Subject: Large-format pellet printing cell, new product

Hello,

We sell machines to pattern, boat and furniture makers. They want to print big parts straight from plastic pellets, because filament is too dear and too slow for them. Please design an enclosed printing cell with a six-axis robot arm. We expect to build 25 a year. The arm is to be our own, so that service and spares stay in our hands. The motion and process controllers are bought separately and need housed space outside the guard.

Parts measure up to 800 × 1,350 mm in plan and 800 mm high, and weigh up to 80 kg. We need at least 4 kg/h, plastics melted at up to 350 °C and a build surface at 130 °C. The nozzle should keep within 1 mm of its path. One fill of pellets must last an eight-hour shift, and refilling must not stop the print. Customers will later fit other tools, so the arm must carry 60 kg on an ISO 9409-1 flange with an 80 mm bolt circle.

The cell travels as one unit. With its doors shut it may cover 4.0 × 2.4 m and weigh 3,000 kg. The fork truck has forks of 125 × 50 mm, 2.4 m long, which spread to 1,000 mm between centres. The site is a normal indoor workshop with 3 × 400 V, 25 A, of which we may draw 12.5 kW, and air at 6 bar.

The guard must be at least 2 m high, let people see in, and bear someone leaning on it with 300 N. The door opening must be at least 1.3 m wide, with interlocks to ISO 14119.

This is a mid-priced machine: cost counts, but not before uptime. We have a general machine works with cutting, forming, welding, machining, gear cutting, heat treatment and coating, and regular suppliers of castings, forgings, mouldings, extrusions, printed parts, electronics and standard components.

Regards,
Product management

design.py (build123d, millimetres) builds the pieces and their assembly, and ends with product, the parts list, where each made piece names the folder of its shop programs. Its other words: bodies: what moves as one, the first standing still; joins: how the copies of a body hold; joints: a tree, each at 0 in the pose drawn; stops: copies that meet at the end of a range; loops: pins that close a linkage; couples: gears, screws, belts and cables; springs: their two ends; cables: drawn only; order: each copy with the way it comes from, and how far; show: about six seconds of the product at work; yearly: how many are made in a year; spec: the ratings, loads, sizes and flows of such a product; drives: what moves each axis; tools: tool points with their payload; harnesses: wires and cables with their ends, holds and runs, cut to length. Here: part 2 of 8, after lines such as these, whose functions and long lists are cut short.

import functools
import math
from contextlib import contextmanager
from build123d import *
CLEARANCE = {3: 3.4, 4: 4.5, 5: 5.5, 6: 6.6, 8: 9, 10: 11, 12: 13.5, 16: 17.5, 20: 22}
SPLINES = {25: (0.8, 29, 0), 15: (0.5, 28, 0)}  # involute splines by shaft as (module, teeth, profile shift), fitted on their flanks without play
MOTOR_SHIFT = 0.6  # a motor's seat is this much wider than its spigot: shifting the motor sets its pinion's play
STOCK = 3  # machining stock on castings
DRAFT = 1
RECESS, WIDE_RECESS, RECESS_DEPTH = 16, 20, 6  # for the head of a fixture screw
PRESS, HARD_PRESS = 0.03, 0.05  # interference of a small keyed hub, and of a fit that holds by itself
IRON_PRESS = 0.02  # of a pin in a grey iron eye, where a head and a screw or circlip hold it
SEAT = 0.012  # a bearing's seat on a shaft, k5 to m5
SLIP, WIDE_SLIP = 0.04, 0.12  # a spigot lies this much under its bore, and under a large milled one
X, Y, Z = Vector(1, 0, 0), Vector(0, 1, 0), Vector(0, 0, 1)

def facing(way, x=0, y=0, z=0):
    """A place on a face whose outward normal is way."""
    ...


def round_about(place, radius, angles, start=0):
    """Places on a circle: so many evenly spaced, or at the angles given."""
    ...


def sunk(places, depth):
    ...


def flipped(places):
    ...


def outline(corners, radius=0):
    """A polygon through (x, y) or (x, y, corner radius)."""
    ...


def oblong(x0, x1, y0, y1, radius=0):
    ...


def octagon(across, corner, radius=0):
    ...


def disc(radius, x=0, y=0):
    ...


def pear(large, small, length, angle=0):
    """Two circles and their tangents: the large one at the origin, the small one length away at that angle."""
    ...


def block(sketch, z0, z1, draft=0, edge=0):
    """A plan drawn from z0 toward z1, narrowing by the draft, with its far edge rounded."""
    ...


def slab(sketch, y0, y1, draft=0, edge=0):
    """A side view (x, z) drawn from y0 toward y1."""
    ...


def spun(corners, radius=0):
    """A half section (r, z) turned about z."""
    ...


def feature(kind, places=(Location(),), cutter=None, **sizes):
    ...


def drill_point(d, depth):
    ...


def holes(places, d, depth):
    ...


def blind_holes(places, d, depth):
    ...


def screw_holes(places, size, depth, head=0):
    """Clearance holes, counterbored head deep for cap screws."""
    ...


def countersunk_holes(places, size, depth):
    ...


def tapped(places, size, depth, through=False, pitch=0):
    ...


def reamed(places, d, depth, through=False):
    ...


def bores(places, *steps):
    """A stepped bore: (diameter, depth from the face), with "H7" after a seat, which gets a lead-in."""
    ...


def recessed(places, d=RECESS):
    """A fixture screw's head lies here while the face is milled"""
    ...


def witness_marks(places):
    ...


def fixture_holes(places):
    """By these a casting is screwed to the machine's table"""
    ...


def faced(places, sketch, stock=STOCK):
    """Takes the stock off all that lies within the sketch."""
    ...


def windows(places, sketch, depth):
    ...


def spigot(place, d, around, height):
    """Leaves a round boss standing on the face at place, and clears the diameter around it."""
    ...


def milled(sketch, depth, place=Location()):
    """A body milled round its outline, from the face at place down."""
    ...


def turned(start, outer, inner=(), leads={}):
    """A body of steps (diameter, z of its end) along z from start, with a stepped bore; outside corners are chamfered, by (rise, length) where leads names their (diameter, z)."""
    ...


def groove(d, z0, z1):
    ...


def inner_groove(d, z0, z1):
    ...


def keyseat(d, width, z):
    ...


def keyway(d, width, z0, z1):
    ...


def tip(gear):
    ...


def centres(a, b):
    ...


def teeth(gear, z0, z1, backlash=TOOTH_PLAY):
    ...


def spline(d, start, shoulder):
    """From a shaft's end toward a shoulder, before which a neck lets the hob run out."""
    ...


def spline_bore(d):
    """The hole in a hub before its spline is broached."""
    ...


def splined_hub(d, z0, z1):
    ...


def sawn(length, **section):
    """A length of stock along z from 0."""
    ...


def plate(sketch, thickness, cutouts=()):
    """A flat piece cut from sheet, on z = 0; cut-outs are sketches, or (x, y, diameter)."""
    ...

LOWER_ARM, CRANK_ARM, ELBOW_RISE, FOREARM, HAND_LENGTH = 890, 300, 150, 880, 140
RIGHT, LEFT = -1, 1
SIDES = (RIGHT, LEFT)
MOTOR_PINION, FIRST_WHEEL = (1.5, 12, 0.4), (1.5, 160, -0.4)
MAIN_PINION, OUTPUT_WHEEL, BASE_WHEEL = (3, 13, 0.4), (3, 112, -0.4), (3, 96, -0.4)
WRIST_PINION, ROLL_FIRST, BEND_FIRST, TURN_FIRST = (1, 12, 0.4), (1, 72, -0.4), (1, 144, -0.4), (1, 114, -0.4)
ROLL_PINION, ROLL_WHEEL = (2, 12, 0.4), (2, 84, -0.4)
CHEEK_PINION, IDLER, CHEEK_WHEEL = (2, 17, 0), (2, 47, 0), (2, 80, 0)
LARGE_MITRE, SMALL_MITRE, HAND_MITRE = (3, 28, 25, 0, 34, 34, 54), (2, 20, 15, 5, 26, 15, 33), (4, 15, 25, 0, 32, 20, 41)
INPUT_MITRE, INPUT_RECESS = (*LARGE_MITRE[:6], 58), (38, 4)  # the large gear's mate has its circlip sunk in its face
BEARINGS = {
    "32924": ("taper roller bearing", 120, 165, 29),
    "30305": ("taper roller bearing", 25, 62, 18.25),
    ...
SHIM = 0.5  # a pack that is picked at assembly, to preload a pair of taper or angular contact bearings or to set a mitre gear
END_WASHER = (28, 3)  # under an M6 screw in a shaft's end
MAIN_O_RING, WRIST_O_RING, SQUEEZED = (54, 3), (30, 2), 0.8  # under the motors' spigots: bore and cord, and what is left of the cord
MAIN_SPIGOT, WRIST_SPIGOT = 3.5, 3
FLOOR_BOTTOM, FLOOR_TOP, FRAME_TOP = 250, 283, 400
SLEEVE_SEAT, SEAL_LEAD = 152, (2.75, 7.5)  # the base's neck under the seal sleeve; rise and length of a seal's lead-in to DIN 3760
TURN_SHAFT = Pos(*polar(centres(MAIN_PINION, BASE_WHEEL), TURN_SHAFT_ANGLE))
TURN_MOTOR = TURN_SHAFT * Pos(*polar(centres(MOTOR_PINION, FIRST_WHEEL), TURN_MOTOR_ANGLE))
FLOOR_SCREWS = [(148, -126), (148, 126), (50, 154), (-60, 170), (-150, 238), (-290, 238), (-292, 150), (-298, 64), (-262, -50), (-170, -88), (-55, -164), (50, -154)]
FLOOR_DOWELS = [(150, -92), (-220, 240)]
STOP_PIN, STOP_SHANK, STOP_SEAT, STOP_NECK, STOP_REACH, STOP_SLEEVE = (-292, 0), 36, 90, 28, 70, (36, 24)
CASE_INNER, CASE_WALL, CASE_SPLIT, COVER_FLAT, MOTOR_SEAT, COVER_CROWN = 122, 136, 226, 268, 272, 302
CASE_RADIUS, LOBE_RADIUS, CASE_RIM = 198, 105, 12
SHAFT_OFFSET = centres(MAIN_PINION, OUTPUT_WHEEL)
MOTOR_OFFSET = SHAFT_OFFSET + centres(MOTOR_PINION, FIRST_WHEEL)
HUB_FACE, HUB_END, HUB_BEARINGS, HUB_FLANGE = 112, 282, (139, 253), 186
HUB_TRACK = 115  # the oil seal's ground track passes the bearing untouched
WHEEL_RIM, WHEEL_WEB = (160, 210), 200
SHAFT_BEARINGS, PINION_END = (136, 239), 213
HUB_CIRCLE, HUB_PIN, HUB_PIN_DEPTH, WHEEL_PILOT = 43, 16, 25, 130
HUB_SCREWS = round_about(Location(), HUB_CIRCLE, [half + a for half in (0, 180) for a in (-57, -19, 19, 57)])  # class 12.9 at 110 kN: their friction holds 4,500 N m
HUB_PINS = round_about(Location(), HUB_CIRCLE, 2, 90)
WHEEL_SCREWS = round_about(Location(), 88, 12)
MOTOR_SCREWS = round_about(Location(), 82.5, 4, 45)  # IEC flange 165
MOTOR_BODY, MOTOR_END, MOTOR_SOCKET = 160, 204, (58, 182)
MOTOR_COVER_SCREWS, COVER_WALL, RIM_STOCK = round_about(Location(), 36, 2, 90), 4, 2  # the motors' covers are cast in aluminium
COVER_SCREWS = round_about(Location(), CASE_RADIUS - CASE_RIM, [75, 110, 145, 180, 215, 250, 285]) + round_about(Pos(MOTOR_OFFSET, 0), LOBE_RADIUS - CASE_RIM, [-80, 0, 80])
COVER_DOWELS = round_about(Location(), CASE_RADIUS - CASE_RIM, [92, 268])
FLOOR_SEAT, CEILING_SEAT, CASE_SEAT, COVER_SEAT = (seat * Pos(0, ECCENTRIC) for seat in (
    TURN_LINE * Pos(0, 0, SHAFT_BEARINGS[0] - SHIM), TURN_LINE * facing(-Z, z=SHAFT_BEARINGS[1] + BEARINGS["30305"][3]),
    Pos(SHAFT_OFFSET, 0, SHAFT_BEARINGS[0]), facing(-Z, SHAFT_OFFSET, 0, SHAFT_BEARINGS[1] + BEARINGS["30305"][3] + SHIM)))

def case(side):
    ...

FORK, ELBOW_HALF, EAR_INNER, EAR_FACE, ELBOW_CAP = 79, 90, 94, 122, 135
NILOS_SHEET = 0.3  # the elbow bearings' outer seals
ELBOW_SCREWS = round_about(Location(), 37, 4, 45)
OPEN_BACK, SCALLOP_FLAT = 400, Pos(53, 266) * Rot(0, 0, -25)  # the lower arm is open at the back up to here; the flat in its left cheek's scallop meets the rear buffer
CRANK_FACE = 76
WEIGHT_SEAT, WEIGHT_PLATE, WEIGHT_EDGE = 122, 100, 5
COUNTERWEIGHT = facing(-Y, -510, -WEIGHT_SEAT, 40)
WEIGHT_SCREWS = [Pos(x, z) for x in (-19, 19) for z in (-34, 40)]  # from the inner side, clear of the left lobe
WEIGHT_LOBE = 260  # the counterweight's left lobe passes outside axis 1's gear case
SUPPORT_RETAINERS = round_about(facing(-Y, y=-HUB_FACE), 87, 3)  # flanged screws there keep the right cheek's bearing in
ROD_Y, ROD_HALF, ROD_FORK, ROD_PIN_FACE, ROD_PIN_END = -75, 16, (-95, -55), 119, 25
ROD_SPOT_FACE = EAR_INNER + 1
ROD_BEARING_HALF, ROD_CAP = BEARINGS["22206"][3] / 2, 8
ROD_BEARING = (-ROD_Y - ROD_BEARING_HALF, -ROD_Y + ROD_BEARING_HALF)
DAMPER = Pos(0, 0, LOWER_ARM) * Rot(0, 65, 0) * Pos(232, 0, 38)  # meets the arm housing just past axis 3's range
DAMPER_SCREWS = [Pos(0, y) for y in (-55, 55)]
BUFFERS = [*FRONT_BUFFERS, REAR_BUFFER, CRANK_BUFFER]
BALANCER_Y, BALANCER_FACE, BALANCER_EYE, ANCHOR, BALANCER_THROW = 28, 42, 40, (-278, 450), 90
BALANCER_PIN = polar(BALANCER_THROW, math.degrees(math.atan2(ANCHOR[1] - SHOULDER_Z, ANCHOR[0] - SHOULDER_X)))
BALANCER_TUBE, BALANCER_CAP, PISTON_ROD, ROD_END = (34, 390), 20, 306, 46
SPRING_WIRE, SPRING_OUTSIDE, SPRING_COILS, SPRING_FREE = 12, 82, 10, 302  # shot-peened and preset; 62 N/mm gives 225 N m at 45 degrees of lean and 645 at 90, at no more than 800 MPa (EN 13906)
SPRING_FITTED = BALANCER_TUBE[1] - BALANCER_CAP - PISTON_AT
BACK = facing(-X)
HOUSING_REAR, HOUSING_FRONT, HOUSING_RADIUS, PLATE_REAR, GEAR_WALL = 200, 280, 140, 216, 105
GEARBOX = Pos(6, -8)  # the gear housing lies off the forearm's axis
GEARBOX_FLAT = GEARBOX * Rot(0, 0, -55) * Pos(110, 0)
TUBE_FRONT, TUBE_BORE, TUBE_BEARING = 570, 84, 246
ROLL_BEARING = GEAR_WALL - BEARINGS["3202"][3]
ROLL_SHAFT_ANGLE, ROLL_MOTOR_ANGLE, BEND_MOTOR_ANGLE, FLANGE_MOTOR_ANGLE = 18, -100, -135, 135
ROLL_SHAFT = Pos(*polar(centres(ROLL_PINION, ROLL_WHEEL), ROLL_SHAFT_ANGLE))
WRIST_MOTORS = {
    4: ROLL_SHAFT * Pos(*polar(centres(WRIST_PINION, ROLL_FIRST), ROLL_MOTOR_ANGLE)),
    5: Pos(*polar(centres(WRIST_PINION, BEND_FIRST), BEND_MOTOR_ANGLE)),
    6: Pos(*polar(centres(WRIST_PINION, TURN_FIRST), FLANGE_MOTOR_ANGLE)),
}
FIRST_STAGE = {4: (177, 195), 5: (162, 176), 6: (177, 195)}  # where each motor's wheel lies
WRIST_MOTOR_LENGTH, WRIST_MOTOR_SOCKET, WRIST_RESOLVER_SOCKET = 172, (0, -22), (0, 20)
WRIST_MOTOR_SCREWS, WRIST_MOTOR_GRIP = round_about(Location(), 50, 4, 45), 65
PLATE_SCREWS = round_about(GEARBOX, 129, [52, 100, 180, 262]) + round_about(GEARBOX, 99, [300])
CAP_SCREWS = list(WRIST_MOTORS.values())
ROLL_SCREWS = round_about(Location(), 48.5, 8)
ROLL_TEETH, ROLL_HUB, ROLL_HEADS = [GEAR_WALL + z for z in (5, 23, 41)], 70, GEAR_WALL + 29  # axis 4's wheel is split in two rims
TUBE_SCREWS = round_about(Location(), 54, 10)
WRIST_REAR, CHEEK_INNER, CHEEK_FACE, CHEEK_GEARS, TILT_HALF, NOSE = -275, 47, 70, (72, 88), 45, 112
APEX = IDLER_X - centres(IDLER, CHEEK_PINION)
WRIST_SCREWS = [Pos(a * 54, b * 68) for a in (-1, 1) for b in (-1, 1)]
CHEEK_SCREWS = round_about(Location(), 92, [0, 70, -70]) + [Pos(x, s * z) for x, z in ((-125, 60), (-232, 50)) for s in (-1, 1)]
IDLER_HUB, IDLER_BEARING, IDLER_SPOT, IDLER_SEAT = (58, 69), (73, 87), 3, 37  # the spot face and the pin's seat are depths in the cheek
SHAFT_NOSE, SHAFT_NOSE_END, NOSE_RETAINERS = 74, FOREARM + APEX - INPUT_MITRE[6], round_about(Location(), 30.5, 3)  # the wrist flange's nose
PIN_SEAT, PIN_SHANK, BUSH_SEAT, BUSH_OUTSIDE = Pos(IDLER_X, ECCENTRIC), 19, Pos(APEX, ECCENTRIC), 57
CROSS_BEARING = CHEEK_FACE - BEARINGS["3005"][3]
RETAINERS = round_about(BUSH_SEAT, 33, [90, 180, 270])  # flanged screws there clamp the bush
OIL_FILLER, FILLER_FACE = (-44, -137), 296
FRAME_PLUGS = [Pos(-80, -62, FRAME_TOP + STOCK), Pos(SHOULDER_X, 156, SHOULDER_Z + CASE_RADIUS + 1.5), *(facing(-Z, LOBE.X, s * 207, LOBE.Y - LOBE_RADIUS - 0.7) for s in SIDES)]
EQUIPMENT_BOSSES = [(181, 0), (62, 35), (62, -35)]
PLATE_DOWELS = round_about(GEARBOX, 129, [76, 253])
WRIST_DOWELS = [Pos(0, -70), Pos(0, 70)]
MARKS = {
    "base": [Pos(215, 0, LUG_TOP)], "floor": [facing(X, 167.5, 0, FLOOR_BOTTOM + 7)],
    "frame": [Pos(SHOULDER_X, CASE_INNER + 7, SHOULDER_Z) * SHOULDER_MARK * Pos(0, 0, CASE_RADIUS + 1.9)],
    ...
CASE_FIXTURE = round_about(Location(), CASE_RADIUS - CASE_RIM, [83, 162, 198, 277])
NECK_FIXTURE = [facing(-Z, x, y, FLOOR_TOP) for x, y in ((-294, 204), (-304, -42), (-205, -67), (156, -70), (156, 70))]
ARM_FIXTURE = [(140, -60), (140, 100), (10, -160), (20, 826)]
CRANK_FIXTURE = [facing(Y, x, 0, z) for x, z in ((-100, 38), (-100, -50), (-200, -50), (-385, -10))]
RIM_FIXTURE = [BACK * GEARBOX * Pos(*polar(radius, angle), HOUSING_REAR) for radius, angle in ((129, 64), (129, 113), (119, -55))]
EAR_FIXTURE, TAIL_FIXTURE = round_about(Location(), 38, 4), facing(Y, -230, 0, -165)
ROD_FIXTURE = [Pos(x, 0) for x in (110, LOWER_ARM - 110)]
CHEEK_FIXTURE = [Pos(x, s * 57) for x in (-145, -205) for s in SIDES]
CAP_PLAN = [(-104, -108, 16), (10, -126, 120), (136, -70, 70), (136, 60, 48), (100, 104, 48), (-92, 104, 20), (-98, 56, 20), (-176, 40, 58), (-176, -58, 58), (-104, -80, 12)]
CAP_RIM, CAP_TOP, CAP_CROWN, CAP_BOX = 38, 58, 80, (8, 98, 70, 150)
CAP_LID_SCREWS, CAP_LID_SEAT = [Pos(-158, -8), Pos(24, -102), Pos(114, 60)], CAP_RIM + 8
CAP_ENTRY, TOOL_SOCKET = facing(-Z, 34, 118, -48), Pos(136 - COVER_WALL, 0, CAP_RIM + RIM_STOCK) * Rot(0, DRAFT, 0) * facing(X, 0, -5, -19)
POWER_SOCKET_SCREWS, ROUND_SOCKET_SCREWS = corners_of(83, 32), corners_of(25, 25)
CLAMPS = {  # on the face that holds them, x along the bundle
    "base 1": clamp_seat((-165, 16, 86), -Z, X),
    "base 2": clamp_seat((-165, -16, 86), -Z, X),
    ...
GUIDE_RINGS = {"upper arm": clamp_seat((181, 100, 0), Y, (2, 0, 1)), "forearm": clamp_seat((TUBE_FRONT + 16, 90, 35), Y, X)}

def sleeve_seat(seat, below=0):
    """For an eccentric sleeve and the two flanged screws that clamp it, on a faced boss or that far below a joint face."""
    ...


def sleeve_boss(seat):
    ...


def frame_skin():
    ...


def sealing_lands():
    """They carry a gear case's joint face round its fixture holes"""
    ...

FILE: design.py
@functools.cache
def frame_rooms():
    """The three gear chambers"""
    with BuildPart() as turn:
        add(block(disc(151), FLOOR_BOTTOM, 366, edge=8))
        for place, radius in ((Location(), 122), (TURN_SHAFT, 126), (TURN_MOTOR, 40)):
            add(place * block(disc(radius), FLOOR_BOTTOM, FRAME_TOP - 20, edge=10))
        add(block(oblong(96, 145, -106, 106, 12), 350, 442, edge=8))
        add(sleeve_boss(CEILING_SEAT), mode=Mode.SUBTRACT)
    with BuildPart() as side:
        add(block(pear(CASE_RADIUS - 23, LOBE_RADIUS - 23, MOTOR_OFFSET), CASE_SPLIT + 40, CASE_WALL, edge=8))
        add(block(disc(126, SHAFT_OFFSET), CASE_SPLIT + 40, PINION_END - 6))
        add([block(disc(100), CASE_INNER, HUB_BEARINGS[0] + 29 + STOCK), sleeve_boss(CASE_SEAT), *sealing_lands()], mode=Mode.SUBTRACT)
    return [turn.part, *(case(s) * side.part for s in SIDES)]


def o_ring_seat(size, spigot_height):
    bore, cord = size
    return bore + 2 * cord, spigot_height + SQUEEZED * cord


def motor_seat(place, depth):
    bores([place], (130 + MOTOR_SHIFT, MAIN_SPIGOT + 0.5), o_ring_seat(MAIN_O_RING, MAIN_SPIGOT), (44, depth))
    tapped([place * at for at in MOTOR_SCREWS], 10, 19)


def make_turning_frame():
    with BuildPart() as part:
        add(frame_skin())
        add(frame_rooms(), mode=Mode.SUBTRACT)
        faced([facing(-Z, z=FLOOR_TOP)], oblong(-420, 280, -360, 360))
        tapped([facing(-Z, *at, FLOOR_TOP) for at in FLOOR_SCREWS], 10, 21)
        reamed([facing(-Z, *at, FLOOR_TOP) for at in FLOOR_DOWELS], 8, 11)
        bores([facing(-Z, *STOP_PIN, FLOOR_TOP)], (STOP_SHANK, STOP_SEAT, "H7"))
        screw_holes([Pos(*STOP_PIN, FRAME_TOP + STOCK)], 8, FRAME_TOP + STOCK - FLOOR_TOP - STOP_SEAT)
        sleeve_seat(CEILING_SEAT)
        top = Pos(0, 0, FRAME_TOP)
        faced([top], disc(60))
        bores([top], (100, 12, "H7"), (86, 20))
        faced([top * TURN_MOTOR], oblong(-105, 74, -74, 108, 11))
        motor_seat(top * TURN_MOTOR, 20)
        reamed([facing(Y, ANCHOR[0], BALANCER_FACE + BALANCER_EYE, ANCHOR[1])], 24, 40, through=True)
        for s in SIDES:
            joint = case(s) * Pos(0, 0, CASE_SPLIT)
            faced([joint], pear(CASE_RADIUS + 14, LOBE_RADIUS + 14, MOTOR_OFFSET))
            hub = case(s) * Pos(0, 0, HUB_BEARINGS[0] + 29)
            faced([hub], disc(112))
            bores([hub], (165, 29, "H7"), (150, 42, "H7"), (130, 46))
            sleeve_seat(case(s) * CASE_SEAT)
            tapped([joint * at for at in COVER_SCREWS], 8, 18)
            reamed([joint * at for at in COVER_DOWELS], 8, 10)
            recessed([joint * at for at in CASE_FIXTURE], WIDE_RECESS)
        recessed([*NECK_FIXTURE, NECK_FIXTURE[0] * facing(-Z, z=FLOOR_TOP - FRAME_TOP)], WIDE_RECESS)
        fixture_holes(NECK_FIXTURE + [joint * at for at in CASE_FIXTURE])
        tapped(sunk([CLAMPS[f"frame {k}"] for k in range(1, 6)], -1), 8, 13)
        tapped(FRAME_PLUGS, 12, 25, through=True, pitch=1.5)
        tapped(BUFFERS, 8, 13)
        witness_marks(MARKS["frame"])
    return part.part


@functools.cache
def gear_cover_skin(filler):
    with BuildPart() as part:
        add(block(pear(CASE_RADIUS, LOBE_RADIUS, MOTOR_OFFSET), CASE_SPLIT - STOCK, COVER_FLAT, DRAFT, 3))
        add(spun([(0, COVER_FLAT - 1), (195, COVER_FLAT - 1), (102, COVER_CROWN, 6), (0, COVER_CROWN)]))
        add(Pos(MOTOR_OFFSET, 0) * block(oblong(-80, 80, -80, 80, 32), COVER_FLAT - 1, MOTOR_SEAT + STOCK, 10))
        if filler:
            add(Pos(*OIL_FILLER) * block(pear(20, 15, 44, 62), COVER_FLAT, FILLER_FACE, 5))
    return part.part


@functools.cache
def gear_cover_room():
    with BuildPart() as part:
        add(block(pear(CASE_RADIUS - 23, LOBE_RADIUS - 23, MOTOR_OFFSET), CASE_SPLIT - 5, 242, 3, 4))
        add(block(disc(127, SHAFT_OFFSET), CASE_SPLIT - 5, 243, 3))
        add(block(disc(168), CASE_SPLIT - 5, 256, 3, 4))
        add([block(disc(106), 260, HUB_BEARINGS[1] - STOCK, 3), sleeve_boss(COVER_SEAT), *sealing_lands()], mode=Mode.SUBTRACT)
        add(block(disc(76), 240, HUB_END - STOCK, 3))
    return part.part


def gear_cover(filler):
    with BuildPart() as part:
        add(gear_cover_skin(filler))
        add(gear_cover_room(), mode=Mode.SUBTRACT)
        faced([facing(-Z, z=CASE_SPLIT)], oblong(-300, 530, -300, 300))
        hub = facing(-Z, z=HUB_BEARINGS[1])
        faced([hub], disc(118))
        bores([hub], (165, 29 + SHIM, "H7"), (152, 32))
        sleeve_seat(COVER_SEAT)
        reamed(flipped(sunk(COVER_DOWELS, -CASE_SPLIT)), 8, 11)
        faced([Pos(MOTOR_OFFSET, 0, MOTOR_SEAT)], oblong(-95, 95, -95, 95))
        motor_seat(Pos(MOTOR_OFFSET, 0, MOTOR_SEAT), 30)
        screw_holes(sunk(COVER_SCREWS, -COVER_FLAT - 6), 8, COVER_FLAT + 6 - CASE_SPLIT, 14)
        recessed(flipped(sunk(COVER_SCREWS[:7:2], -CASE_SPLIT)))
        tapped(round_about(Pos(0, 0, COVER_CROWN), 92, 3, 60), 8, 16)  # equipment mount
        if filler:
            tapped([Pos(*OIL_FILLER, FILLER_FACE)], 16, FILLER_FACE - 256, through=True)
    return part.part


def make_right_gear_cover():
    return gear_cover(True)


def make_left_gear_cover():
    return gear_cover(False)


def make_output_hub():
    with BuildPart() as part:
        shoulder = HUB_BEARINGS[0] + 29
        steps = [(60 - SLIP, HUB_FACE), (HUB_TRACK, HUB_BEARINGS[0]), (120 + SEAT, shoulder), (132, shoulder + 3), (210, HUB_FLANGE), (WHEEL_PILOT + SEAT, WHEEL_WEB), (127, HUB_BEARINGS[1]), (120 + SEAT, HUB_END)]
        turned(HUB_FACE - 6, steps, [(45, HUB_END)], {(HUB_TRACK, HUB_FACE): SEAL_LEAD})
        screw_holes(sunk(HUB_SCREWS, -HUB_END), 16, HUB_END - HUB_FACE, 17)
        blind_holes(flipped(sunk(HUB_PINS, -HUB_FACE)), HUB_PIN, HUB_PIN_DEPTH + 1)
        tapped(sunk(WHEEL_SCREWS, -HUB_FLANGE), 12, HUB_FLANGE - shoulder - 3, through=True)
    return part.part


def make_output_wheel():
    with BuildPart() as part:
        z0, z1 = WHEEL_RIM
        milled(disc(tip(OUTPUT_WHEEL) / 2), z1 - z0, Pos(0, 0, z1))
        bores([Pos(0, 0, z1)], (296, z1 - WHEEL_WEB), (WHEEL_PILOT, z1 - HUB_FLANGE, "H7"))
        bores([facing(-Z, z=z0)], (296, HUB_FLANGE - z0))
        screw_holes(sunk(WHEEL_SCREWS, -WHEEL_WEB), 12, WHEEL_WEB - HUB_FLANGE)
        teeth(OUTPUT_WHEEL, z0, z1)
    return part.part


def make_pinion_shaft():
    with BuildPart() as part:
        near, far = SHAFT_BEARINGS
        turned(near, [(25 + SEAT, near + 18.25), (32, 158), (tip(MAIN_PINION), PINION_END), (30, far), (25 + SEAT, far + 18)])
        keyseat(30, 8, (PINION_END + far) / 2)
        teeth(MAIN_PINION, 158, PINION_END)
    return part.part


def hubbed_wheel(gear, z0, z1, bore, key=0, hub=()):
    """Shrunk on over a key of that width, or else splined."""
    with BuildPart() as part:
        end = hub[1] if hub else z1
        turned(z0, [(tip(gear), z1), *([hub] if hub else [])], [(bore - (HARD_PRESS if hub else PRESS) if key else spline_bore(bore), end)])
        if key:
            keyway(bore, key, z0, end)
        else:
            splined_hub(bore, z0, end)
        teeth(gear, z0, z1)
    return part.part


def make_first_wheel():
    return hubbed_wheel(FIRST_WHEEL, PINION_END, SHAFT_BEARINGS[1] - 3, 30, 8, (42, SHAFT_BEARINGS[1]))


def motor_cover_skin():
    return block(oblong(-83.5, 83.5, -83.5, 83.5, 14), MOTOR_BODY - RIM_STOCK, MOTOR_END + 6, DRAFT, 4)


def motor_cover_room():
    """With the notch for the motor's plug, and two pads that seat on the motor."""
    inside, top = 83.5 - COVER_WALL, MOTOR_END + 6 - COVER_WALL
    with BuildPart() as part:
        add(block(oblong(-inside, inside, -inside, inside, 10), MOTOR_BODY - RIM_STOCK, top, DRAFT, 2))
        add(facing(X) * block(oblong(-17, 17, MOTOR_BODY - RIM_STOCK, MOTOR_SOCKET[1] + 17), 70, 90))
        add([at * block(disc(10), top, MOTOR_END - RIM_STOCK, 5) for at in MOTOR_COVER_SCREWS], mode=Mode.SUBTRACT)
    return part.part


def make_motor_cover():
    with BuildPart() as part:
        add(motor_cover_skin())
        add(motor_cover_room(), mode=Mode.SUBTRACT)
        faced([facing(-Z, z=MOTOR_BODY)], oblong(-100, 200, -100, 100), RIM_STOCK)
        faced([at * facing(-Z, z=MOTOR_END) for at in MOTOR_COVER_SCREWS], disc(18), RIM_STOCK)
        screw_holes(sunk(MOTOR_COVER_SCREWS, -MOTOR_END - 6), 5, 6)
        bores(sunk(MOTOR_COVER_SCREWS, -MOTOR_END - 6), (10.5, 3))
    return part.part


# ---------------------------------------------------------------- lower arm, parallel arm, tie rod, balancer


@functools.cache
def lower_arm_skin():
    side_view = outline([(-113, -128, 110), (20, -205, 170), (219, -120, 190), (203, 200, 900), (173, 590, 150), (108, 742, 200), (63, 862, 60),
                         (54, 946, 50), (-62, 946, 52), (-52, 850, 40), (-24, 815, 50), (-20, 660, 300), (-35, 540, 300), (-35, 130, 60), (-113, 70, 90)])
    plan = outline([(-110, -230), (110, -230), (110, 150), (86.5, 960), (-86.5, 960), (-110, 150)])
    with BuildPart() as half:
        add(slab(side_view, 0, 115, DRAFT))
        add(Plane.YZ.location * block(plan, -250, 250), mode=Mode.INTERSECT)
        fillet([e for e in half.edges() if e.bounding_box().min.Y > 80 and e.bounding_box().size.X < 200], 14)
        add(slab(disc(100), 100, HUB_FACE + STOCK, 5))
        add(slab(disc(49, 0, LOWER_ARM), 70, ELBOW_HALF + STOCK, 3))
        add(slab(oblong(-46, -6, 540, 582, 5), 0, 110, DRAFT, 3))
        add(slab(outline([(76, 684), (92, 652), (132, 672), (116, 704)], 4), 80, 102, 3, 2))
        add(DAMPER * slab(oblong(-22, 22, -30, 0, 3), 0, 92))
    with BuildPart() as part:
        add([half.part, half.part.mirror(Plane.XZ)])
        flat = [tuple((SCALLOP_FLAT * Pos(0, along)).position)[:2] for along in (84, -34)]
        add(slab(outline([(-60, OPEN_BACK), (*flat[0], 56), (*flat[1], 60), (-60, 150)]), 0, 120, -DRAFT), mode=Mode.SUBTRACT)
    return part.part


@functools.cache
def lower_arm_room():
    with BuildPart() as part:
        add(slab(outline([(-150, -240), (250, -240), (250, -50), (168, -50), (168, -32), (196, 10), (188, 200), (158, 586, 130), (94, 736), (62, 812, 15), (-8, 812, 15), (-6, 660), (-20, 540), (-20, OPEN_BACK), (-150, OPEN_BACK)]), -FORK, FORK))
        add(slab(outline([(-90, 700), (64, 700), (62, 812), (47, 860), (42, 912), (5, 970), (-90, 970)]), -45, 45))  # the harness crosses the elbow here
        add(slab(disc(30, 0, LOWER_ARM), -125, 125))
        add(slab(disc(70), -150, 0))
        add(slab(disc(28, *BALANCER_PIN), BALANCER_FACE, FORK + 5), mode=Mode.SUBTRACT)
    return part.part


def make_lower_arm():
    with BuildPart() as part:
        add(lower_arm_skin())
        add(lower_arm_room(), mode=Mode.SUBTRACT)
        for s in SIDES:
            faced([facing(Y * s, y=s * HUB_FACE)], disc(115))
            elbow = facing(Y * s, 0, s * ELBOW_HALF, LOWER_ARM)
            faced([elbow], disc(86))
            bores([elbow], (80, 24.75, "H7"), (70, 33, "H7"))
            recessed([facing(Y * s, x, s * ELBOW_HALF, z) for x, z in ARM_FIXTURE[-1:]])
        fixture_holes([facing(Y, x, 0, z) for x, z in ARM_FIXTURE])
        driven = facing(Y, y=HUB_FACE)
        bores([driven], (60, 7, "H7"))
        tapped([driven * at for at in HUB_SCREWS], 16, HUB_FACE - FORK, through=True)
        holes([driven * at for at in HUB_PINS], HUB_PIN, HUB_FACE - FORK)
        bores([facing(-Y, y=-HUB_FACE)], (165, 22, "H7"), (152, HUB_FACE - FORK))
        tapped(SUPPORT_RETAINERS, 5, 11)
        eye, recess = facing(Y, BALANCER_PIN[0], HUB_FACE, BALANCER_PIN[1]), HUB_FACE - BALANCER_FACE - BALANCER_EYE
        bores([eye], (END_WASHER[0] + 2, recess), (24, recess + BALANCER_EYE, "H7"))
        tapped([DAMPER * at for at in DAMPER_SCREWS], 6, 12)
        tapped(flipped(sunk([CLAMPS["lower arm"]], 15)), 8, 15, through=True)
        witness_marks(MARKS["lower arm"])
    return part.part


def make_damper():
    with BuildPart() as part:
        plate(oblong(-17, 17, -92, 92, 3), 20)
        feature("hole", sunk(DAMPER_SCREWS, -20), spun([(0, 0), (5.5, 0), *drill_point(11, 10)]), d=11, depth=10, through=False)
        screw_holes(sunk(DAMPER_SCREWS, -20), 6, 20)
    return part.part


@functools.cache
def parallel_arm_skin():
    with BuildPart() as part:
        add(slab(outline([(-232, -76), (-320, -76), (-420, -40), (-640, -20), (-640, 134), (-440, 118), (-232, 46)], 16), -ROD_PIN_FACE, ROD_FORK[0]))
        add(slab(outline([(-232, -76), (-320, -76), (-420, -40), (-420, 20), (-330, 60), (-232, 46)], 16), ROD_FORK[0], -ROD_PIN_END))
        add(slab(outline([(0, -74), (-240, -75), (-240, 45), (0, 74)]), ROD_FORK[1] - 1, -ROD_PIN_END + 1))
        add(slab(disc(76), -CRANK_FACE - STOCK, -ROD_PIN_END + 3))
        add(slab(outline([(-630, -40, 10), (-664, -40, 10), (-656, 84, 60), (-604, 140, 40), (-522, 134, 8), (-602, 66, 20), (-604, 14, 40)]), -WEIGHT_SEAT - STOCK, WEIGHT_LOBE + 1))
        add(slab(outline([(-CRANK_ARM, -54, 48), (-100, 54), (-100, 220), (-700, 220), (-700, 132)]), *ROD_FORK), mode=Mode.SUBTRACT)
        add(slab(outline([(-662, -50), (-596, 58, 20), (-540, 80), (-540, -50)]), -80, 105), mode=Mode.SUBTRACT)  # passes the stop pin's seat
        add(slab(outline([(-470, -18), (-630, -10), (-630, 126), (-450, 112)], 16), -WEIGHT_SEAT - STOCK, -ROD_PIN_FACE + 1))
        add(slab(outline([(-612, 152, 60), (-500, 140, 8), (-558, 66, 50), (-540, -50, 20), (-566, -112, 14), (-630, -123, 14), (-668, -58, 60), (-660, 82, 100)]), WEIGHT_LOBE, WEIGHT_LOBE + 30, DRAFT, 6))
        add(slab(outline([(-615, 96), (-570, 80), (-550, -50), (-575, -103), (-625, -112), (-655, -56), (-646, 60)], 10), WEIGHT_LOBE + 26, WEIGHT_LOBE + 40, 5, 3))
    return part.part


def rod_pin_seat(place, end):
    bores([place], (41, 5), (30, ROD_PIN_FACE - end, "H7"))


def make_parallel_arm():
    """The crank of axis 3: a solid casting, with a faced pad for the counterweight."""
    with BuildPart() as part:
        add(parallel_arm_skin())
        hub = facing(-Y, y=-CRANK_FACE)
        faced([hub], disc(90))
        bores([hub], (60, 7, "H7"))
        tapped([hub * at for at in HUB_SCREWS], 16, 35)
        blind_holes([hub * at for at in HUB_PINS], HUB_PIN, HUB_PIN_DEPTH)
        rod_pin_seat(facing(-Y, -CRANK_ARM, -ROD_PIN_FACE), ROD_PIN_END)
        faced([COUNTERWEIGHT], oblong(-170, 80, -100, 120))
        countersunk_holes([weight_screw(at) for at in WEIGHT_SCREWS], 12, WEIGHT_SEAT + ROD_FORK[0])
        recessed([COUNTERWEIGHT * at for at in WEIGHT_SCREWS])
        fixture_holes(CRANK_FIXTURE)
    return part.part


def weight_screw(at):
    return COUNTERWEIGHT * at * facing(-Z, z=-WEIGHT_SEAT - ROD_FORK[0])


def make_counterweight():
    """Solid steel plate on the parallel arm, as the foundry pours no wall over 60"""
    with BuildPart() as part:
        plate(outline([(-120, 172, 30), (-58, 186, 40), (140, 110, 14), (-1, -114, 100), (-70, -178, 20), (-142, -132, 40), (-154, 31, 400)]), WEIGHT_PLATE)
        chamfer(part.faces().sort_by(Axis.Z)[-1].edges(), WEIGHT_EDGE)
        tapped([at * facing(-Z) for at in WEIGHT_SCREWS], 12, 28)
    return part.part


def make_crank_journal():
    """Carries axis 3's torque through the lower arm's right cheek, and that cheek's bearing."""
    with BuildPart() as part:
        turned(CRANK_FACE - 6, [(60 - SLIP, CRANK_FACE), (120 + SEAT, HUB_FACE)], [(45, HUB_FACE - 7), (60, HUB_FACE)])
        screw_holes(sunk(HUB_SCREWS, -HUB_FACE), 16, HUB_FACE - CRANK_FACE)
        holes(sunk(HUB_PINS, -HUB_FACE), HUB_PIN, HUB_FACE - CRANK_FACE)
    return part.part


@functools.cache
def tie_rod_skin():
    with BuildPart() as half:
        add(block(oblong(0, LOWER_ARM, -31, 31), 0, ROD_HALF - 1, DRAFT, 4))
        for x in (0, LOWER_ARM):
            add(block(disc(45, x), 0, ROD_HALF + STOCK, 3))
        mirror(about=Plane.XY)
    return half.part


def make_tie_rod():
    with BuildPart() as part:
        add(tie_rod_skin())
        faced([facing(Z * s, x, 0, s * ROD_HALF) for x in (0, LOWER_ARM) for s in SIDES], disc(57))
        bores([Pos(x, 0, ROD_HALF) for x in (0, LOWER_ARM)], (62 - HARD_PRESS, ROD_HALF + ROD_BEARING_HALF, "H7"), (54, 2 * ROD_HALF))
        fixture_holes(ROD_FIXTURE)
    return part.part


def make_upper_rod_pin():
    """An M12 screw in its end clamps the rod's bearing and the spacer to the ear with 60 kN, so the spacer's face takes the overhang's moment."""
    with BuildPart() as part:
        end = ROD_BEARING[0] + 1
        turned(end, [(30 + IRON_PRESS, ROD_PIN_FACE - 5), (40, ROD_PIN_FACE)])
        tapped([facing(-Z, z=end)], 12, 26)
    return part.part


def make_rod_pin_spacer():
    with BuildPart() as part:
        turned(ROD_BEARING[1], [(38, ROD_BEARING[1] + 2), (52, ROD_SPOT_FACE)], [(30.1, ROD_SPOT_FACE)])
    return part.part


def make_rod_pin_cap():
    with BuildPart() as part:
        turned(ROD_BEARING[0] - ROD_CAP, [(38, ROD_BEARING[0])], [(CLEARANCE[12], ROD_BEARING[0])])
    return part.part


def make_lower_rod_pin():
    with BuildPart() as part:
        turned(ROD_PIN_END - 5, [(30 + IRON_PRESS, ROD_PIN_FACE - 5), (40, ROD_PIN_FACE)])
        groove(28.6, ROD_PIN_END - 2.6, ROD_PIN_END - 1)
    return part.part


def make_rod_eye_spacer():
    """Between the tie rod's lower bearing and the crank's inner cheek"""
    with BuildPart() as part:
        turned(-ROD_FORK[1], [(38, ROD_BEARING[0])], [(30.1, ROD_BEARING[0])])
    return part.part


def make_elbow_shaft():
    with BuildPart() as part:
        turned(ELBOW_HALF - 24, [(40 + SEAT, ELBOW_HALF + NILOS_SHEET + SHIM), (52 - SLIP, EAR_FACE), (96, ELBOW_CAP)])
        screw_holes(sunk(ELBOW_SCREWS, -ELBOW_CAP), 6, ELBOW_CAP - EAR_FACE, 7)
    return part.part


def make_balancer_pin():
    """A screw in its end draws its collar against the eye."""
    with BuildPart() as part:
        turned(1 - BALANCER_EYE, [(24 + IRON_PRESS, 0), (30, 3), (16 - SLIP, 30)])
        groove(15.2, 25, 26.1)
        tapped([facing(-Z, z=1 - BALANCER_EYE)], 6, 11)
    return part.part


def make_end_washer():
    with BuildPart() as part:
        plate(disc(END_WASHER[0] / 2), END_WASHER[1], [(0, 0, CLEARANCE[6])])
    return part.part


def balancer_screws(z, radius):
    return [Rot(0, 0, a) * facing(X, radius, 0, z) for a in (40, 140, 220, 320)]


def make_balancer_tube():
    with BuildPart() as part:
        length = BALANCER_TUBE[1] - BALANCER_TUBE[0]
        sawn(length, type="tube", d=90, wall=3)
        screw_holes(balancer_screws(BALANCER_CAP / 2, 45) + balancer_screws(length - BALANCER_CAP / 2, 45), 8, 5)
    return part.part


def make_balancer_foot():
    with BuildPart() as part:
        turned(0, [(83.6, BALANCER_CAP)])
        tapped([Pos(0, 0, BALANCER_CAP)], 16, BALANCER_CAP, through=True)
        tapped(balancer_screws(BALANCER_CAP / 2, 41.8), 8, 15)
    return part.part


def make_balancer_guide():
    with BuildPart() as part:
        turned(0, [(83.6, BALANCER_CAP)], [(25.1, BALANCER_CAP)])
        tapped(balancer_screws(BALANCER_CAP / 2, 41.8), 8, 15)
    return part.part


def make_piston_rod():
    with BuildPart() as part:
        sawn(PISTON_ROD, type="round", d=25)
        tapped([Pos(0, 0, PISTON_ROD)], 16, 26)
        tapped([facing(-Z)], 12, 27)
    return part.part


def make_piston():
    with BuildPart() as part:
        turned(0, [(83, 14)], [(13.5, 7), (20, 14)])
    return part.part

def make_balancer_spring():
    with BuildPart() as part:
        with BuildSketch():
            Circle(SPRING_OUTSIDE / 2)
            Circle(SPRING_OUTSIDE / 2 - SPRING_WIRE, mode=Mode.SUBTRACT)
        extrude(amount=SPRING_FITTED)
    return part.part


# ---------------------------------------------------------------- upper arm


@functools.cache
def arm_housing_skin():
    rear, front, low = -HOUSING_REAR - STOCK, HOUSING_FRONT + STOCK, -ELBOW_RISE
    with BuildPart() as part:
        add(BACK * GEARBOX * spun([(0, -rear), (HOUSING_RADIUS, -rear), (HOUSING_RADIUS, 105, 150), (120, 28, 30), (70, -4), (0, -4)]))
        add(BACK * GEARBOX_FLAT * block(oblong(0, 50, -150, 150), -10, 210), mode=Mode.SUBTRACT)
        add([at * block(disc(radius), STOCK, -length) for at, (radius, length) in zip(RIM_FIXTURE, ((8, 152), (8, 152), (12, 28)))])
        add(facing(X) * Rot(0, 0, -90) * spun([(0, -40), (90, -40), (90, 250), (95, 256, 3), (95, front), (0, front)]))
        for s in SIDES:
            tail = [(-90, low - 86, 100), (-346, low - 40, 38), (-346, low + 36, 36), (-190, low + 36, 8)] if s == RIGHT else [(-70, low - 78, 70), (-170, low + 50, 20)]
            add(slab(outline([(262, 6, 6), (26, low - 78, 70), *tail, (-160, -50, 10), (60, -36, 100)]), s * EAR_INNER, s * ROD_PIN_FACE, DRAFT, 4))
            add(slab(outline([(246, -1, 3), (180, -70), (-60, -70), (-60, -46), (60, -38)]), s * 40, s * (EAR_INNER + 2)))
            add(slab(disc(54, 0, low), s * 110, s * (EAR_FACE + STOCK), 5))
        for x, z in EQUIPMENT_BOSSES:
            add(slab(disc(15, x, z), 60, 100, 5))
        add(slab(oblong(-40, 62, -36, 36, 10), 60, 95, 5))
        add(slab(disc(61, 0, low), -EAR_INNER, EAR_INNER), mode=Mode.SUBTRACT)
    return part.part


@functools.cache
def arm_housing_room():
    with BuildPart() as part:
        with BuildSketch(Plane.XY.offset(GEAR_WALL + STOCK)):
            with Locations(GEARBOX):
                Circle(118)
            add(GEARBOX_FLAT * oblong(-21, 50, -150, 150), mode=Mode.SUBTRACT)
            with Locations(ROLL_SHAFT):
                Circle(39.5)
        extrude(amount=135)
        add(spun([(0, -320), (68, -320), (68, -235), (76, -220), (76, 50), (68, 70), (68, 120), (0, 120)]))
    return BACK * part.part


def make_arm_housing():
    with BuildPart() as part:
        add(arm_housing_skin())
        add(arm_housing_room(), mode=Mode.SUBTRACT)
        rear, wall, front = BACK * Pos(0, 0, HOUSING_REAR), BACK * Pos(0, 0, GEAR_WALL), facing(X, HOUSING_FRONT)
        faced([rear], GEARBOX * disc(HOUSING_RADIUS + 1))
        faced([wall], pear(88, 24, centres(ROLL_PINION, ROLL_WHEEL), ROLL_SHAFT_ANGLE))
        faced([front], disc(110))
        bores([wall], (150, 20, "H7"))
        bores([wall * ROLL_SHAFT], (35, GEAR_WALL - ROLL_BEARING, "H7"), (29, 18))
        bores([front], (160, 12, "H7"), (150, HOUSING_FRONT - TUBE_BEARING, "H7"))
        tapped([rear * at for at in PLATE_SCREWS], 8, 16)
        reamed([rear * at for at in PLATE_DOWELS], 8, 10)
        for s in SIDES:
            ear = facing(Y * s, 0, s * EAR_FACE, -ELBOW_RISE)
            faced([ear], disc(68))
            bores([ear], (52, EAR_FACE - EAR_INNER, "H7"))
            tapped([ear * at for at in ELBOW_SCREWS], 6, 12)
            recessed([ear * at for at in EAR_FIXTURE], WIDE_RECESS)
        recessed(RIM_FIXTURE)
        fixture_holes([*RIM_FIXTURE, TAIL_FIXTURE, *(ear * at for at in EAR_FIXTURE)])
        rod_pin_seat(facing(-Y, -CRANK_ARM, -ROD_PIN_FACE, -ELBOW_RISE), EAR_INNER)
        faced([facing(Y, -CRANK_ARM, -ROD_SPOT_FACE, -ELBOW_RISE)], oblong(-29, 29, -62, 62, 11), 1)
        bores([facing(Y, x, 120, z) for x, z in EQUIPMENT_BOSSES[2:]], (22, 20))
        tapped([facing(Y, x, 100, z) for x, z in EQUIPMENT_BOSSES], 8, 14)
        tapped([CLAMPS["elbow"], CLAMPS["umbilical"]], 8, 12)
        witness_marks(MARKS["arm housing"])
    return part.part


def make_motor_plate():
    with BuildPart() as part:
        thickness, outside, inside = PLATE_REAR - HOUSING_REAR, Pos(0, 0, PLATE_REAR), facing(-Z, z=HOUSING_REAR)
        milled(GEARBOX * disc(HOUSING_RADIUS) - GEARBOX_FLAT * oblong(0, 50, -150, 150), thickness, outside)
        for motor in WRIST_MOTORS.values():
            bores([outside * motor], (70 + MOTOR_SHIFT, WRIST_SPIGOT + 0.5), o_ring_seat(WRIST_O_RING, WRIST_SPIGOT), (18, thickness))
            tapped([outside * motor * at for at in WRIST_MOTOR_SCREWS], 6, thickness, through=True)
        screw_holes([outside * at for at in PLATE_SCREWS], 8, thickness, 9)
        bores([ROLL_SHAFT * inside], (32, 10, "H7"), (26, 10.5))
        reamed([at * inside for at in PLATE_DOWELS], 8, 11)
    return part.part


def cap_plan(wall=0):
    with BuildSketch() as plan:
        add(outline(CAP_PLAN))
        if wall:
            offset(amount=-wall)
    return plan.sketch


def entry_plan(wall=0):
    x0, x1, y0, y1 = CAP_BOX
    return oblong(x0 + wall, x1 - wall, y0 + wall, y1 - wall, 10 - wall)


def entry_box(wall):
    return block(entry_plan(wall), CAP_RIM + RIM_STOCK, CAP_ENTRY.position.Z + wall, DRAFT, 6 - wall)


def cap_bosses():
    return [at * block(pear(8, 7.9, 14, math.degrees(math.atan2(at.position.Y, at.position.X))), 0, CAP_CROWN) for at in CAP_LID_SCREWS]


@functools.cache
def connection_box_skin():
    return block(cap_plan(), CAP_RIM + RIM_STOCK, -RIM_STOCK, DRAFT) + entry_box(0)


@functools.cache
def connection_box_room():
    with BuildPart() as part:
        add([block(cap_plan(wall=COVER_WALL), CAP_RIM + RIM_STOCK, COVER_WALL, DRAFT), entry_box(COVER_WALL)])
        add(cap_bosses(), mode=Mode.SUBTRACT)
    return part.part


def make_connection_box():
    """Sits on the wrist motors' rear ends; the harness comes in through the box beneath."""
    with BuildPart() as part:
        add(connection_box_skin())
        add(connection_box_room(), mode=Mode.SUBTRACT)
        faced([Pos(0, 0, CAP_RIM)], oblong(-280, 200, -150, 170), RIM_STOCK)
        faced([facing(-Z)], outline([(-200, 150), (160, 150), (160, -66), (4, -66), (4, -130), (-200, -130)], 11), RIM_STOCK)
        windows([at * facing(-Z, *socket) for at in CAP_SCREWS for socket in (WRIST_MOTOR_SOCKET, WRIST_RESOLVER_SOCKET)], oblong(-15, 15, -11, 11, 6), COVER_WALL)
        bores([CAP_ENTRY], (36, COVER_WALL))
        holes(sunk([TOOL_SOCKET], -COVER_WALL), 24, COVER_WALL)
        screw_holes(sunk([TOOL_SOCKET * at for at in ROUND_SOCKET_SCREWS], -COVER_WALL), 3, COVER_WALL)
        screw_holes([at * facing(-Z) for at in CAP_SCREWS], 5, COVER_WALL)
        tapped(sunk(CAP_LID_SCREWS, -CAP_RIM), 5, 11)
    return part.part


@functools.cache
def cap_dome(wall):
    """The cap's outside, or what lies that far within it. Its crown makes room for the harness"""
    with BuildPart() as part:
        add([block(plan, CAP_RIM - RIM_STOCK, CAP_TOP - wall, DRAFT, 7 - wall) for plan in (cap_plan(wall), entry_plan(wall))])
        inset = wall * math.tan(math.radians(22.5))
        add(block(oblong(inset - 112, 112 - inset, inset - 78, 78 - inset, 70 - inset), CAP_TOP - wall - 2, CAP_CROWN - wall, 45, 24 - wall))
    return part.part


@functools.cache
def motor_cap_room():
    return cap_dome(COVER_WALL + 1) - cap_bosses()


def make_motor_cap():
    with BuildPart() as part:
        add(cap_dome(0))
        add(motor_cap_room(), mode=Mode.SUBTRACT)
        faced([facing(-Z, z=CAP_RIM)], oblong(-280, 200, -170, 150), RIM_STOCK)
        screw_holes([at * facing(-Z, z=CAP_RIM) for at in CAP_LID_SCREWS], 5, CAP_LID_SEAT - CAP_RIM)
        bores(sunk(CAP_LID_SCREWS, -CAP_TOP), (11, CAP_TOP - CAP_LID_SEAT))
    return part.part


def make_forearm_tube():
    """Relieved between its seats; the rear seat is a push fit, so that the roll wheel draws that bearing up to its preload."""
    with BuildPart() as part:
        steps = [(110, 26 - GEAR_WALL), (107, TUBE_BEARING - 2), (110 + SEAT, TUBE_BEARING + 20 + SHIM), (122, TUBE_BEARING + 22), (130, TUBE_FRONT)]
        turned(-GEAR_WALL, steps, [(TUBE_BORE + 2, -GEAR_WALL + 8), (TUBE_BORE, TUBE_FRONT)], {steps[0]: (5, 1.5)})
        tapped([facing(-Z, z=-GEAR_WALL) * at for at in ROLL_SCREWS], 6, 15)
        tapped(sunk(TUBE_SCREWS, -TUBE_FRONT), 8, 16)
        witness_marks(MARKS["tube"])
    return part.part


def make_roll_wheel():
    (z0, split, _), end = ROLL_TEETH, GEAR_WALL + 34
    with BuildPart() as part:
        turned(GEAR_WALL - 6, [(TUBE_BORE + 2 - SLIP, GEAR_WALL), (122, z0), (tip(ROLL_WHEEL), split), (ROLL_HUB - SLIP, end)], [(41, end - 13), (47, end)])
        screw_holes(sunk(ROLL_SCREWS, -split), 6, split - GEAR_WALL)
        teeth(ROLL_WHEEL, z0, split)
    return part.part


def make_roll_rim():
    """It is turned on the roll wheel's hub until each of the two bears on one flank of the pinion; the wheel's eight screws then clamp it with 600 N m, against a peak of 470"""
    _, split, z1 = ROLL_TEETH
    with BuildPart() as part:
        turned(split, [(tip(ROLL_WHEEL), z1)], [(ROLL_HUB, z1)])
        screw_holes(sunk(ROLL_SCREWS, -z1), 6, z1 - split, z1 - ROLL_HEADS)
        teeth(ROLL_WHEEL, split, z1)
    return part.part


def make_roll_pinion_shaft():
    with BuildPart() as part:
        z0, z1 = FIRST_STAGE[4]
        turned(ROLL_BEARING, [(15 + SEAT, GEAR_WALL), (19, GEAR_WALL + 4), (tip(ROLL_PINION), ROLL_TEETH[2] + 2), (20, z0), (17, z1), (16, HOUSING_REAR), (12 + SEAT, HOUSING_REAR + 10)])
        keyseat(17, 5, (z0 + z1) / 2 + 0.5)
        teeth(ROLL_PINION, GEAR_WALL + 4, ROLL_TEETH[2] + 2)
    return part.part


def make_roll_first_wheel():
    return hubbed_wheel(ROLL_FIRST, *FIRST_STAGE[4], 17, 5)


def make_bend_first_wheel():
    z0, z1 = FIRST_STAGE[5]
    return hubbed_wheel(BEND_FIRST, -z1, -z0, 25, hub=(32, -GEAR_WALL - 34.1))


def make_turn_first_wheel():
    return hubbed_wheel(TURN_FIRST, *FIRST_STAGE[6], 15)


BEND_SHAFT = (-FIRST_STAGE[5][1], FOREARM + APEX - INPUT_MITRE[5])
FLANGE_SHAFT = (-FIRST_STAGE[6][1] - 3 - SHIM, FOREARM + APEX - SMALL_MITRE[5])
BEND_SEATS = (-GEAR_WALL - 34 - BEND_SHAFT[0], TUBE_FRONT + 1 - BEND_SHAFT[0])  # where the outer shaft's bearings begin
FLANGE_SPLINE, FLANGE_KEY = -FIRST_STAGE[6][0] - FLANGE_SHAFT[0], FLANGE_SHAFT[1] - FLANGE_SHAFT[0] - 9


def make_outer_wrist_shaft():
    """A drawn tube 28 x 6, with a ground bearing seat and a spline on each end."""
    length, (rear, front), ends = BEND_SHAFT[1] - BEND_SHAFT[0], BEND_SEATS, tip(SPLINES[25])
    gear, clip = SHAFT_NOSE_END + SHIM - BEND_SHAFT[0], length - INPUT_RECESS[1] + SHIM
    with BuildPart() as part:
        turned(0, [(ends, rear), (25 + SEAT, rear + 12), (28, front), (25 + SEAT, gear), (ends, length)], [(16, length)])
        reamed([facing(-Z), Pos(0, 0, length)], 17, 17)
        spline(25, 0, rear)
        spline(25, length, gear)
        groove(23.9, clip, clip + 1.3)
    return part.part


def make_thrust_sleeve():
    """Parts the inner rings of the two bearings in the wrist flange."""
    end = SHAFT_NOSE_END - BEARINGS["3205"][3]
    with BuildPart() as part:
        turned(BEND_SHAFT[0] + BEND_SEATS[1] + BEARINGS["6005"][3], [(30, end)], [(25.1, end)])
    return part.part


def make_inner_wrist_shaft():
    with BuildPart() as part:
        sawn(FLANGE_SHAFT[1] - FLANGE_SHAFT[0], type="round", d=15)
        keyseat(15, 5, FLANGE_KEY)
        spline(15, 0, FLANGE_SPLINE)
        groove(14.3, 1.8, 2.9)
    return part.part


# ---------------------------------------------------------------- wrist


def make_wrist_flange():
    """Its nose carries the long shafts in two bearings, close behind their mitre gears."""
    with BuildPart() as part:
        front = FOREARM + WRIST_REAR
        nose, ahead, behind, thickness = Pos(0, 0, SHAFT_NOSE_END), Pos(0, 0, front), facing(-Z, z=TUBE_FRONT - 4), front - TUBE_FRONT + 4
        milled(octagon(180, 32, 20), thickness + SHAFT_NOSE_END - front, nose)
        spigot(ahead, SHAFT_NOSE, 230, SHAFT_NOSE_END - front)
        bores([behind], (130 + WIDE_SLIP, 4, "H7"))
        bores([nose], (52, BEARINGS["3205"][3], "H7"), (47, SHAFT_NOSE_END - TUBE_FRONT, "H7"))
        tapped([nose * at for at in NOSE_RETAINERS], 5, 11)
        screw_holes([ahead * at for at in TUBE_SCREWS], 8, thickness - 4, 9)
        screw_holes([behind * at for at in WRIST_SCREWS], 10, thickness, 11)
        reamed([ahead * at for at in WRIST_DOWELS], 8, 10)
        tapped([facing(X).inverse() * GUIDE_RINGS["forearm"]], 8, 12)
    return part.part


@functools.cache
def wrist_housing_skin():
    with BuildSketch() as side_view:
        add(pear(101, 84, 190, 180))
        add(oblong(WRIST_REAR - STOCK - 2, -190, -84, 84))
    with BuildPart() as part:
        add(slab(side_view.sketch, 0, CHEEK_FACE + STOCK, DRAFT))
        add(slab(oblong(-262, -150, -95, -60, 8), 0, 60, 3, 6))
        mirror(about=Plane.XZ)
    return part.part


def wrist_housing_rooms():
    fork = outline([(140, -140), (140, 140), (-165, 140), (-92, 52, 30), (-92, -52, 30), (-165, -140)])
    return [slab(fork, -CHEEK_INNER, CHEEK_INNER), facing(X) * block(oblong(-51, 51, -52, 52, 8), WRIST_REAR - 60, APEX + 48, edge=4)]


def make_wrist_housing():
    with BuildPart() as part:
        add(wrist_housing_skin())
        add(wrist_housing_rooms(), mode=Mode.SUBTRACT)
        rear = facing(-X, WRIST_REAR)
        faced([rear], oblong(-100, 100, -110, 110), STOCK + 2)
        tapped([rear * at for at in WRIST_SCREWS], 10, 20)
        reamed([rear * at for at in WRIST_DOWELS], 8, 11)
        for s in SIDES:
            cheek = facing(Y * s, y=s * CHEEK_FACE)
            faced([cheek], oblong(-380, 200, -200, 200))
            bores([cheek], (125, 13 + SHIM, "H7"), (120, 21, "H7"), (106, CHEEK_FACE - CHEEK_INNER))
            bores([cheek * BUSH_SEAT], (BUSH_OUTSIDE, 16, "H7"), (41, 19))
            bores([cheek * PIN_SEAT], (IDLER_HUB[0] + 4, IDLER_SPOT), (PIN_SHANK, IDLER_SEAT, "H7"))
            tapped(sunk([cheek * PIN_SEAT], IDLER_SEAT), 8, 16)
            tapped([cheek * at for at in CHEEK_SCREWS + RETAINERS], 5, 11)
            recessed([cheek * at for at in CHEEK_FIXTURE])
        fixture_holes([cheek * at for at in CHEEK_FIXTURE])
        witness_marks(MARKS["wrist housing"])
    return part.part


@functools.cache
def wrist_cover_skin(side):
    rim, top = CHEEK_FACE - 2, 97
    with BuildPart() as part:
        if side == RIGHT:
            add(block(outline([(-256, -72), (0, -98), (0, 98), (-256, 72)], 26), rim, top - 3.5, 3))
            extrude(part.faces().sort_by(Axis.Z)[-1], 3.5, taper=80)
            fillet(part.edges().filter_by_position(Axis.Z, top - 3.6, top - 3.4), 6)
            add(spun([(0, rim), (107, rim), (105.5, top - 3.5, 6), (56, top + 5, 120), (0, top + 5)]))
            add(block(pear(52, 8, 56, -90), top, top + 7, 20))
            add(Pos(-142, -26) * block(pear(13, 12.9, 52, 90), top - 1, top + 5, 5))
        else:
            add(block(outline([(-262, -68), (0, -72), (0, 72), (-262, 68)], 14), rim, top - 2, 3, 8))
            add(block(disc(101), rim, top, 3, 3))
            add(spun([(0, top - 1), (84, top - 1), (56, top + 7, 4), (51, 118, 6), (0, 118)]))
    return part.part


def wrist_cover_room(side):
    with BuildPart() as part:
        add([block(sketch, CHEEK_FACE - 3, CHEEK_GEARS[1] + 2, 3) for sketch in (disc(94), outline([(-249, -62), (0, 13 * side - 78), (0, 78 - 13 * side), (-249, 62)], 20))])
        add(spun([(0, 80), (76, 80), (75, 92), (52, 99), (47, 113, 3), (0, 113)]) if side == LEFT else spun([(0, 80), (88, 80), (88, 89), (56, 96), (0, 96)]))
        add([] if side == LEFT else Pos(-142, -12) * block(pear(9, 8.9, 24, 90), 85, 96, 5))
        add([at * block(disc(6.5), CHEEK_FACE - 3, 100) for at in CHEEK_SCREWS], mode=Mode.SUBTRACT)
    return part.part


def wrist_cover(side):
    with BuildPart() as part:
        add(wrist_cover_skin(side))
        add(wrist_cover_room(side), mode=Mode.SUBTRACT)
        faced([facing(-Z, z=CHEEK_FACE)], oblong(-370, 210, -210, 210), 2)
        screw_holes(sunk(CHEEK_SCREWS, -CHEEK_FACE - 32), 5, 32, 16)
        if side == RIGHT:
            tapped([Pos(-142, y, 102) for y in (-26, 26)], 6, 6)
    return part.part


def make_right_wrist_cover():
    return wrist_cover(RIGHT)


def make_left_wrist_cover():
    return wrist_cover(LEFT)


def cross_shaft(mitre):
    """The mitre gear's thrust reaches the bearing through the large gear's hub, or through a circlip behind the small one"""
    _, _, bore, key, _, front, back = mitre
    with BuildPart() as part:
        seat = [(bore, back), (22, CROSS_BEARING - 4)] if key else [(tip(SPLINES[bore]), back)]
        turned(front + SHIM, [*seat, (25 + SEAT, CHEEK_FACE), (28.5, CHEEK_GEARS[0]), (tip(CHEEK_PINION), CHEEK_GEARS[1])])
        if key:
            keyseat(bore, key, (front + back) / 2)
            groove(23.9, CROSS_BEARING - 1.3, CROSS_BEARING)
        else:
            spline(bore, front + SHIM, back - SHIM)
            tapped([facing(-Z, z=front + SHIM)], 6, 11)
        teeth(CHEEK_PINION, *CHEEK_GEARS)
    return part.part


def make_bend_cross_shaft():
    return cross_shaft(LARGE_MITRE)


def make_turn_cross_shaft():
    return cross_shaft(SMALL_MITRE)


def make_idler():
    """Its bearing lies between a shoulder and a circlip."""
    (hub, start), (near, far), end = IDLER_HUB, IDLER_BEARING, CHEEK_GEARS[1] + 0.5
    with BuildPart() as part:
        turned(start, [(hub, CHEEK_GEARS[0]), (tip(IDLER), end)], [(47 - PRESS, far), (42, end)])
        inner_groove(49.5, near - 1.85, near)
        teeth(IDLER, CHEEK_GEARS[0], end)
    return part.part
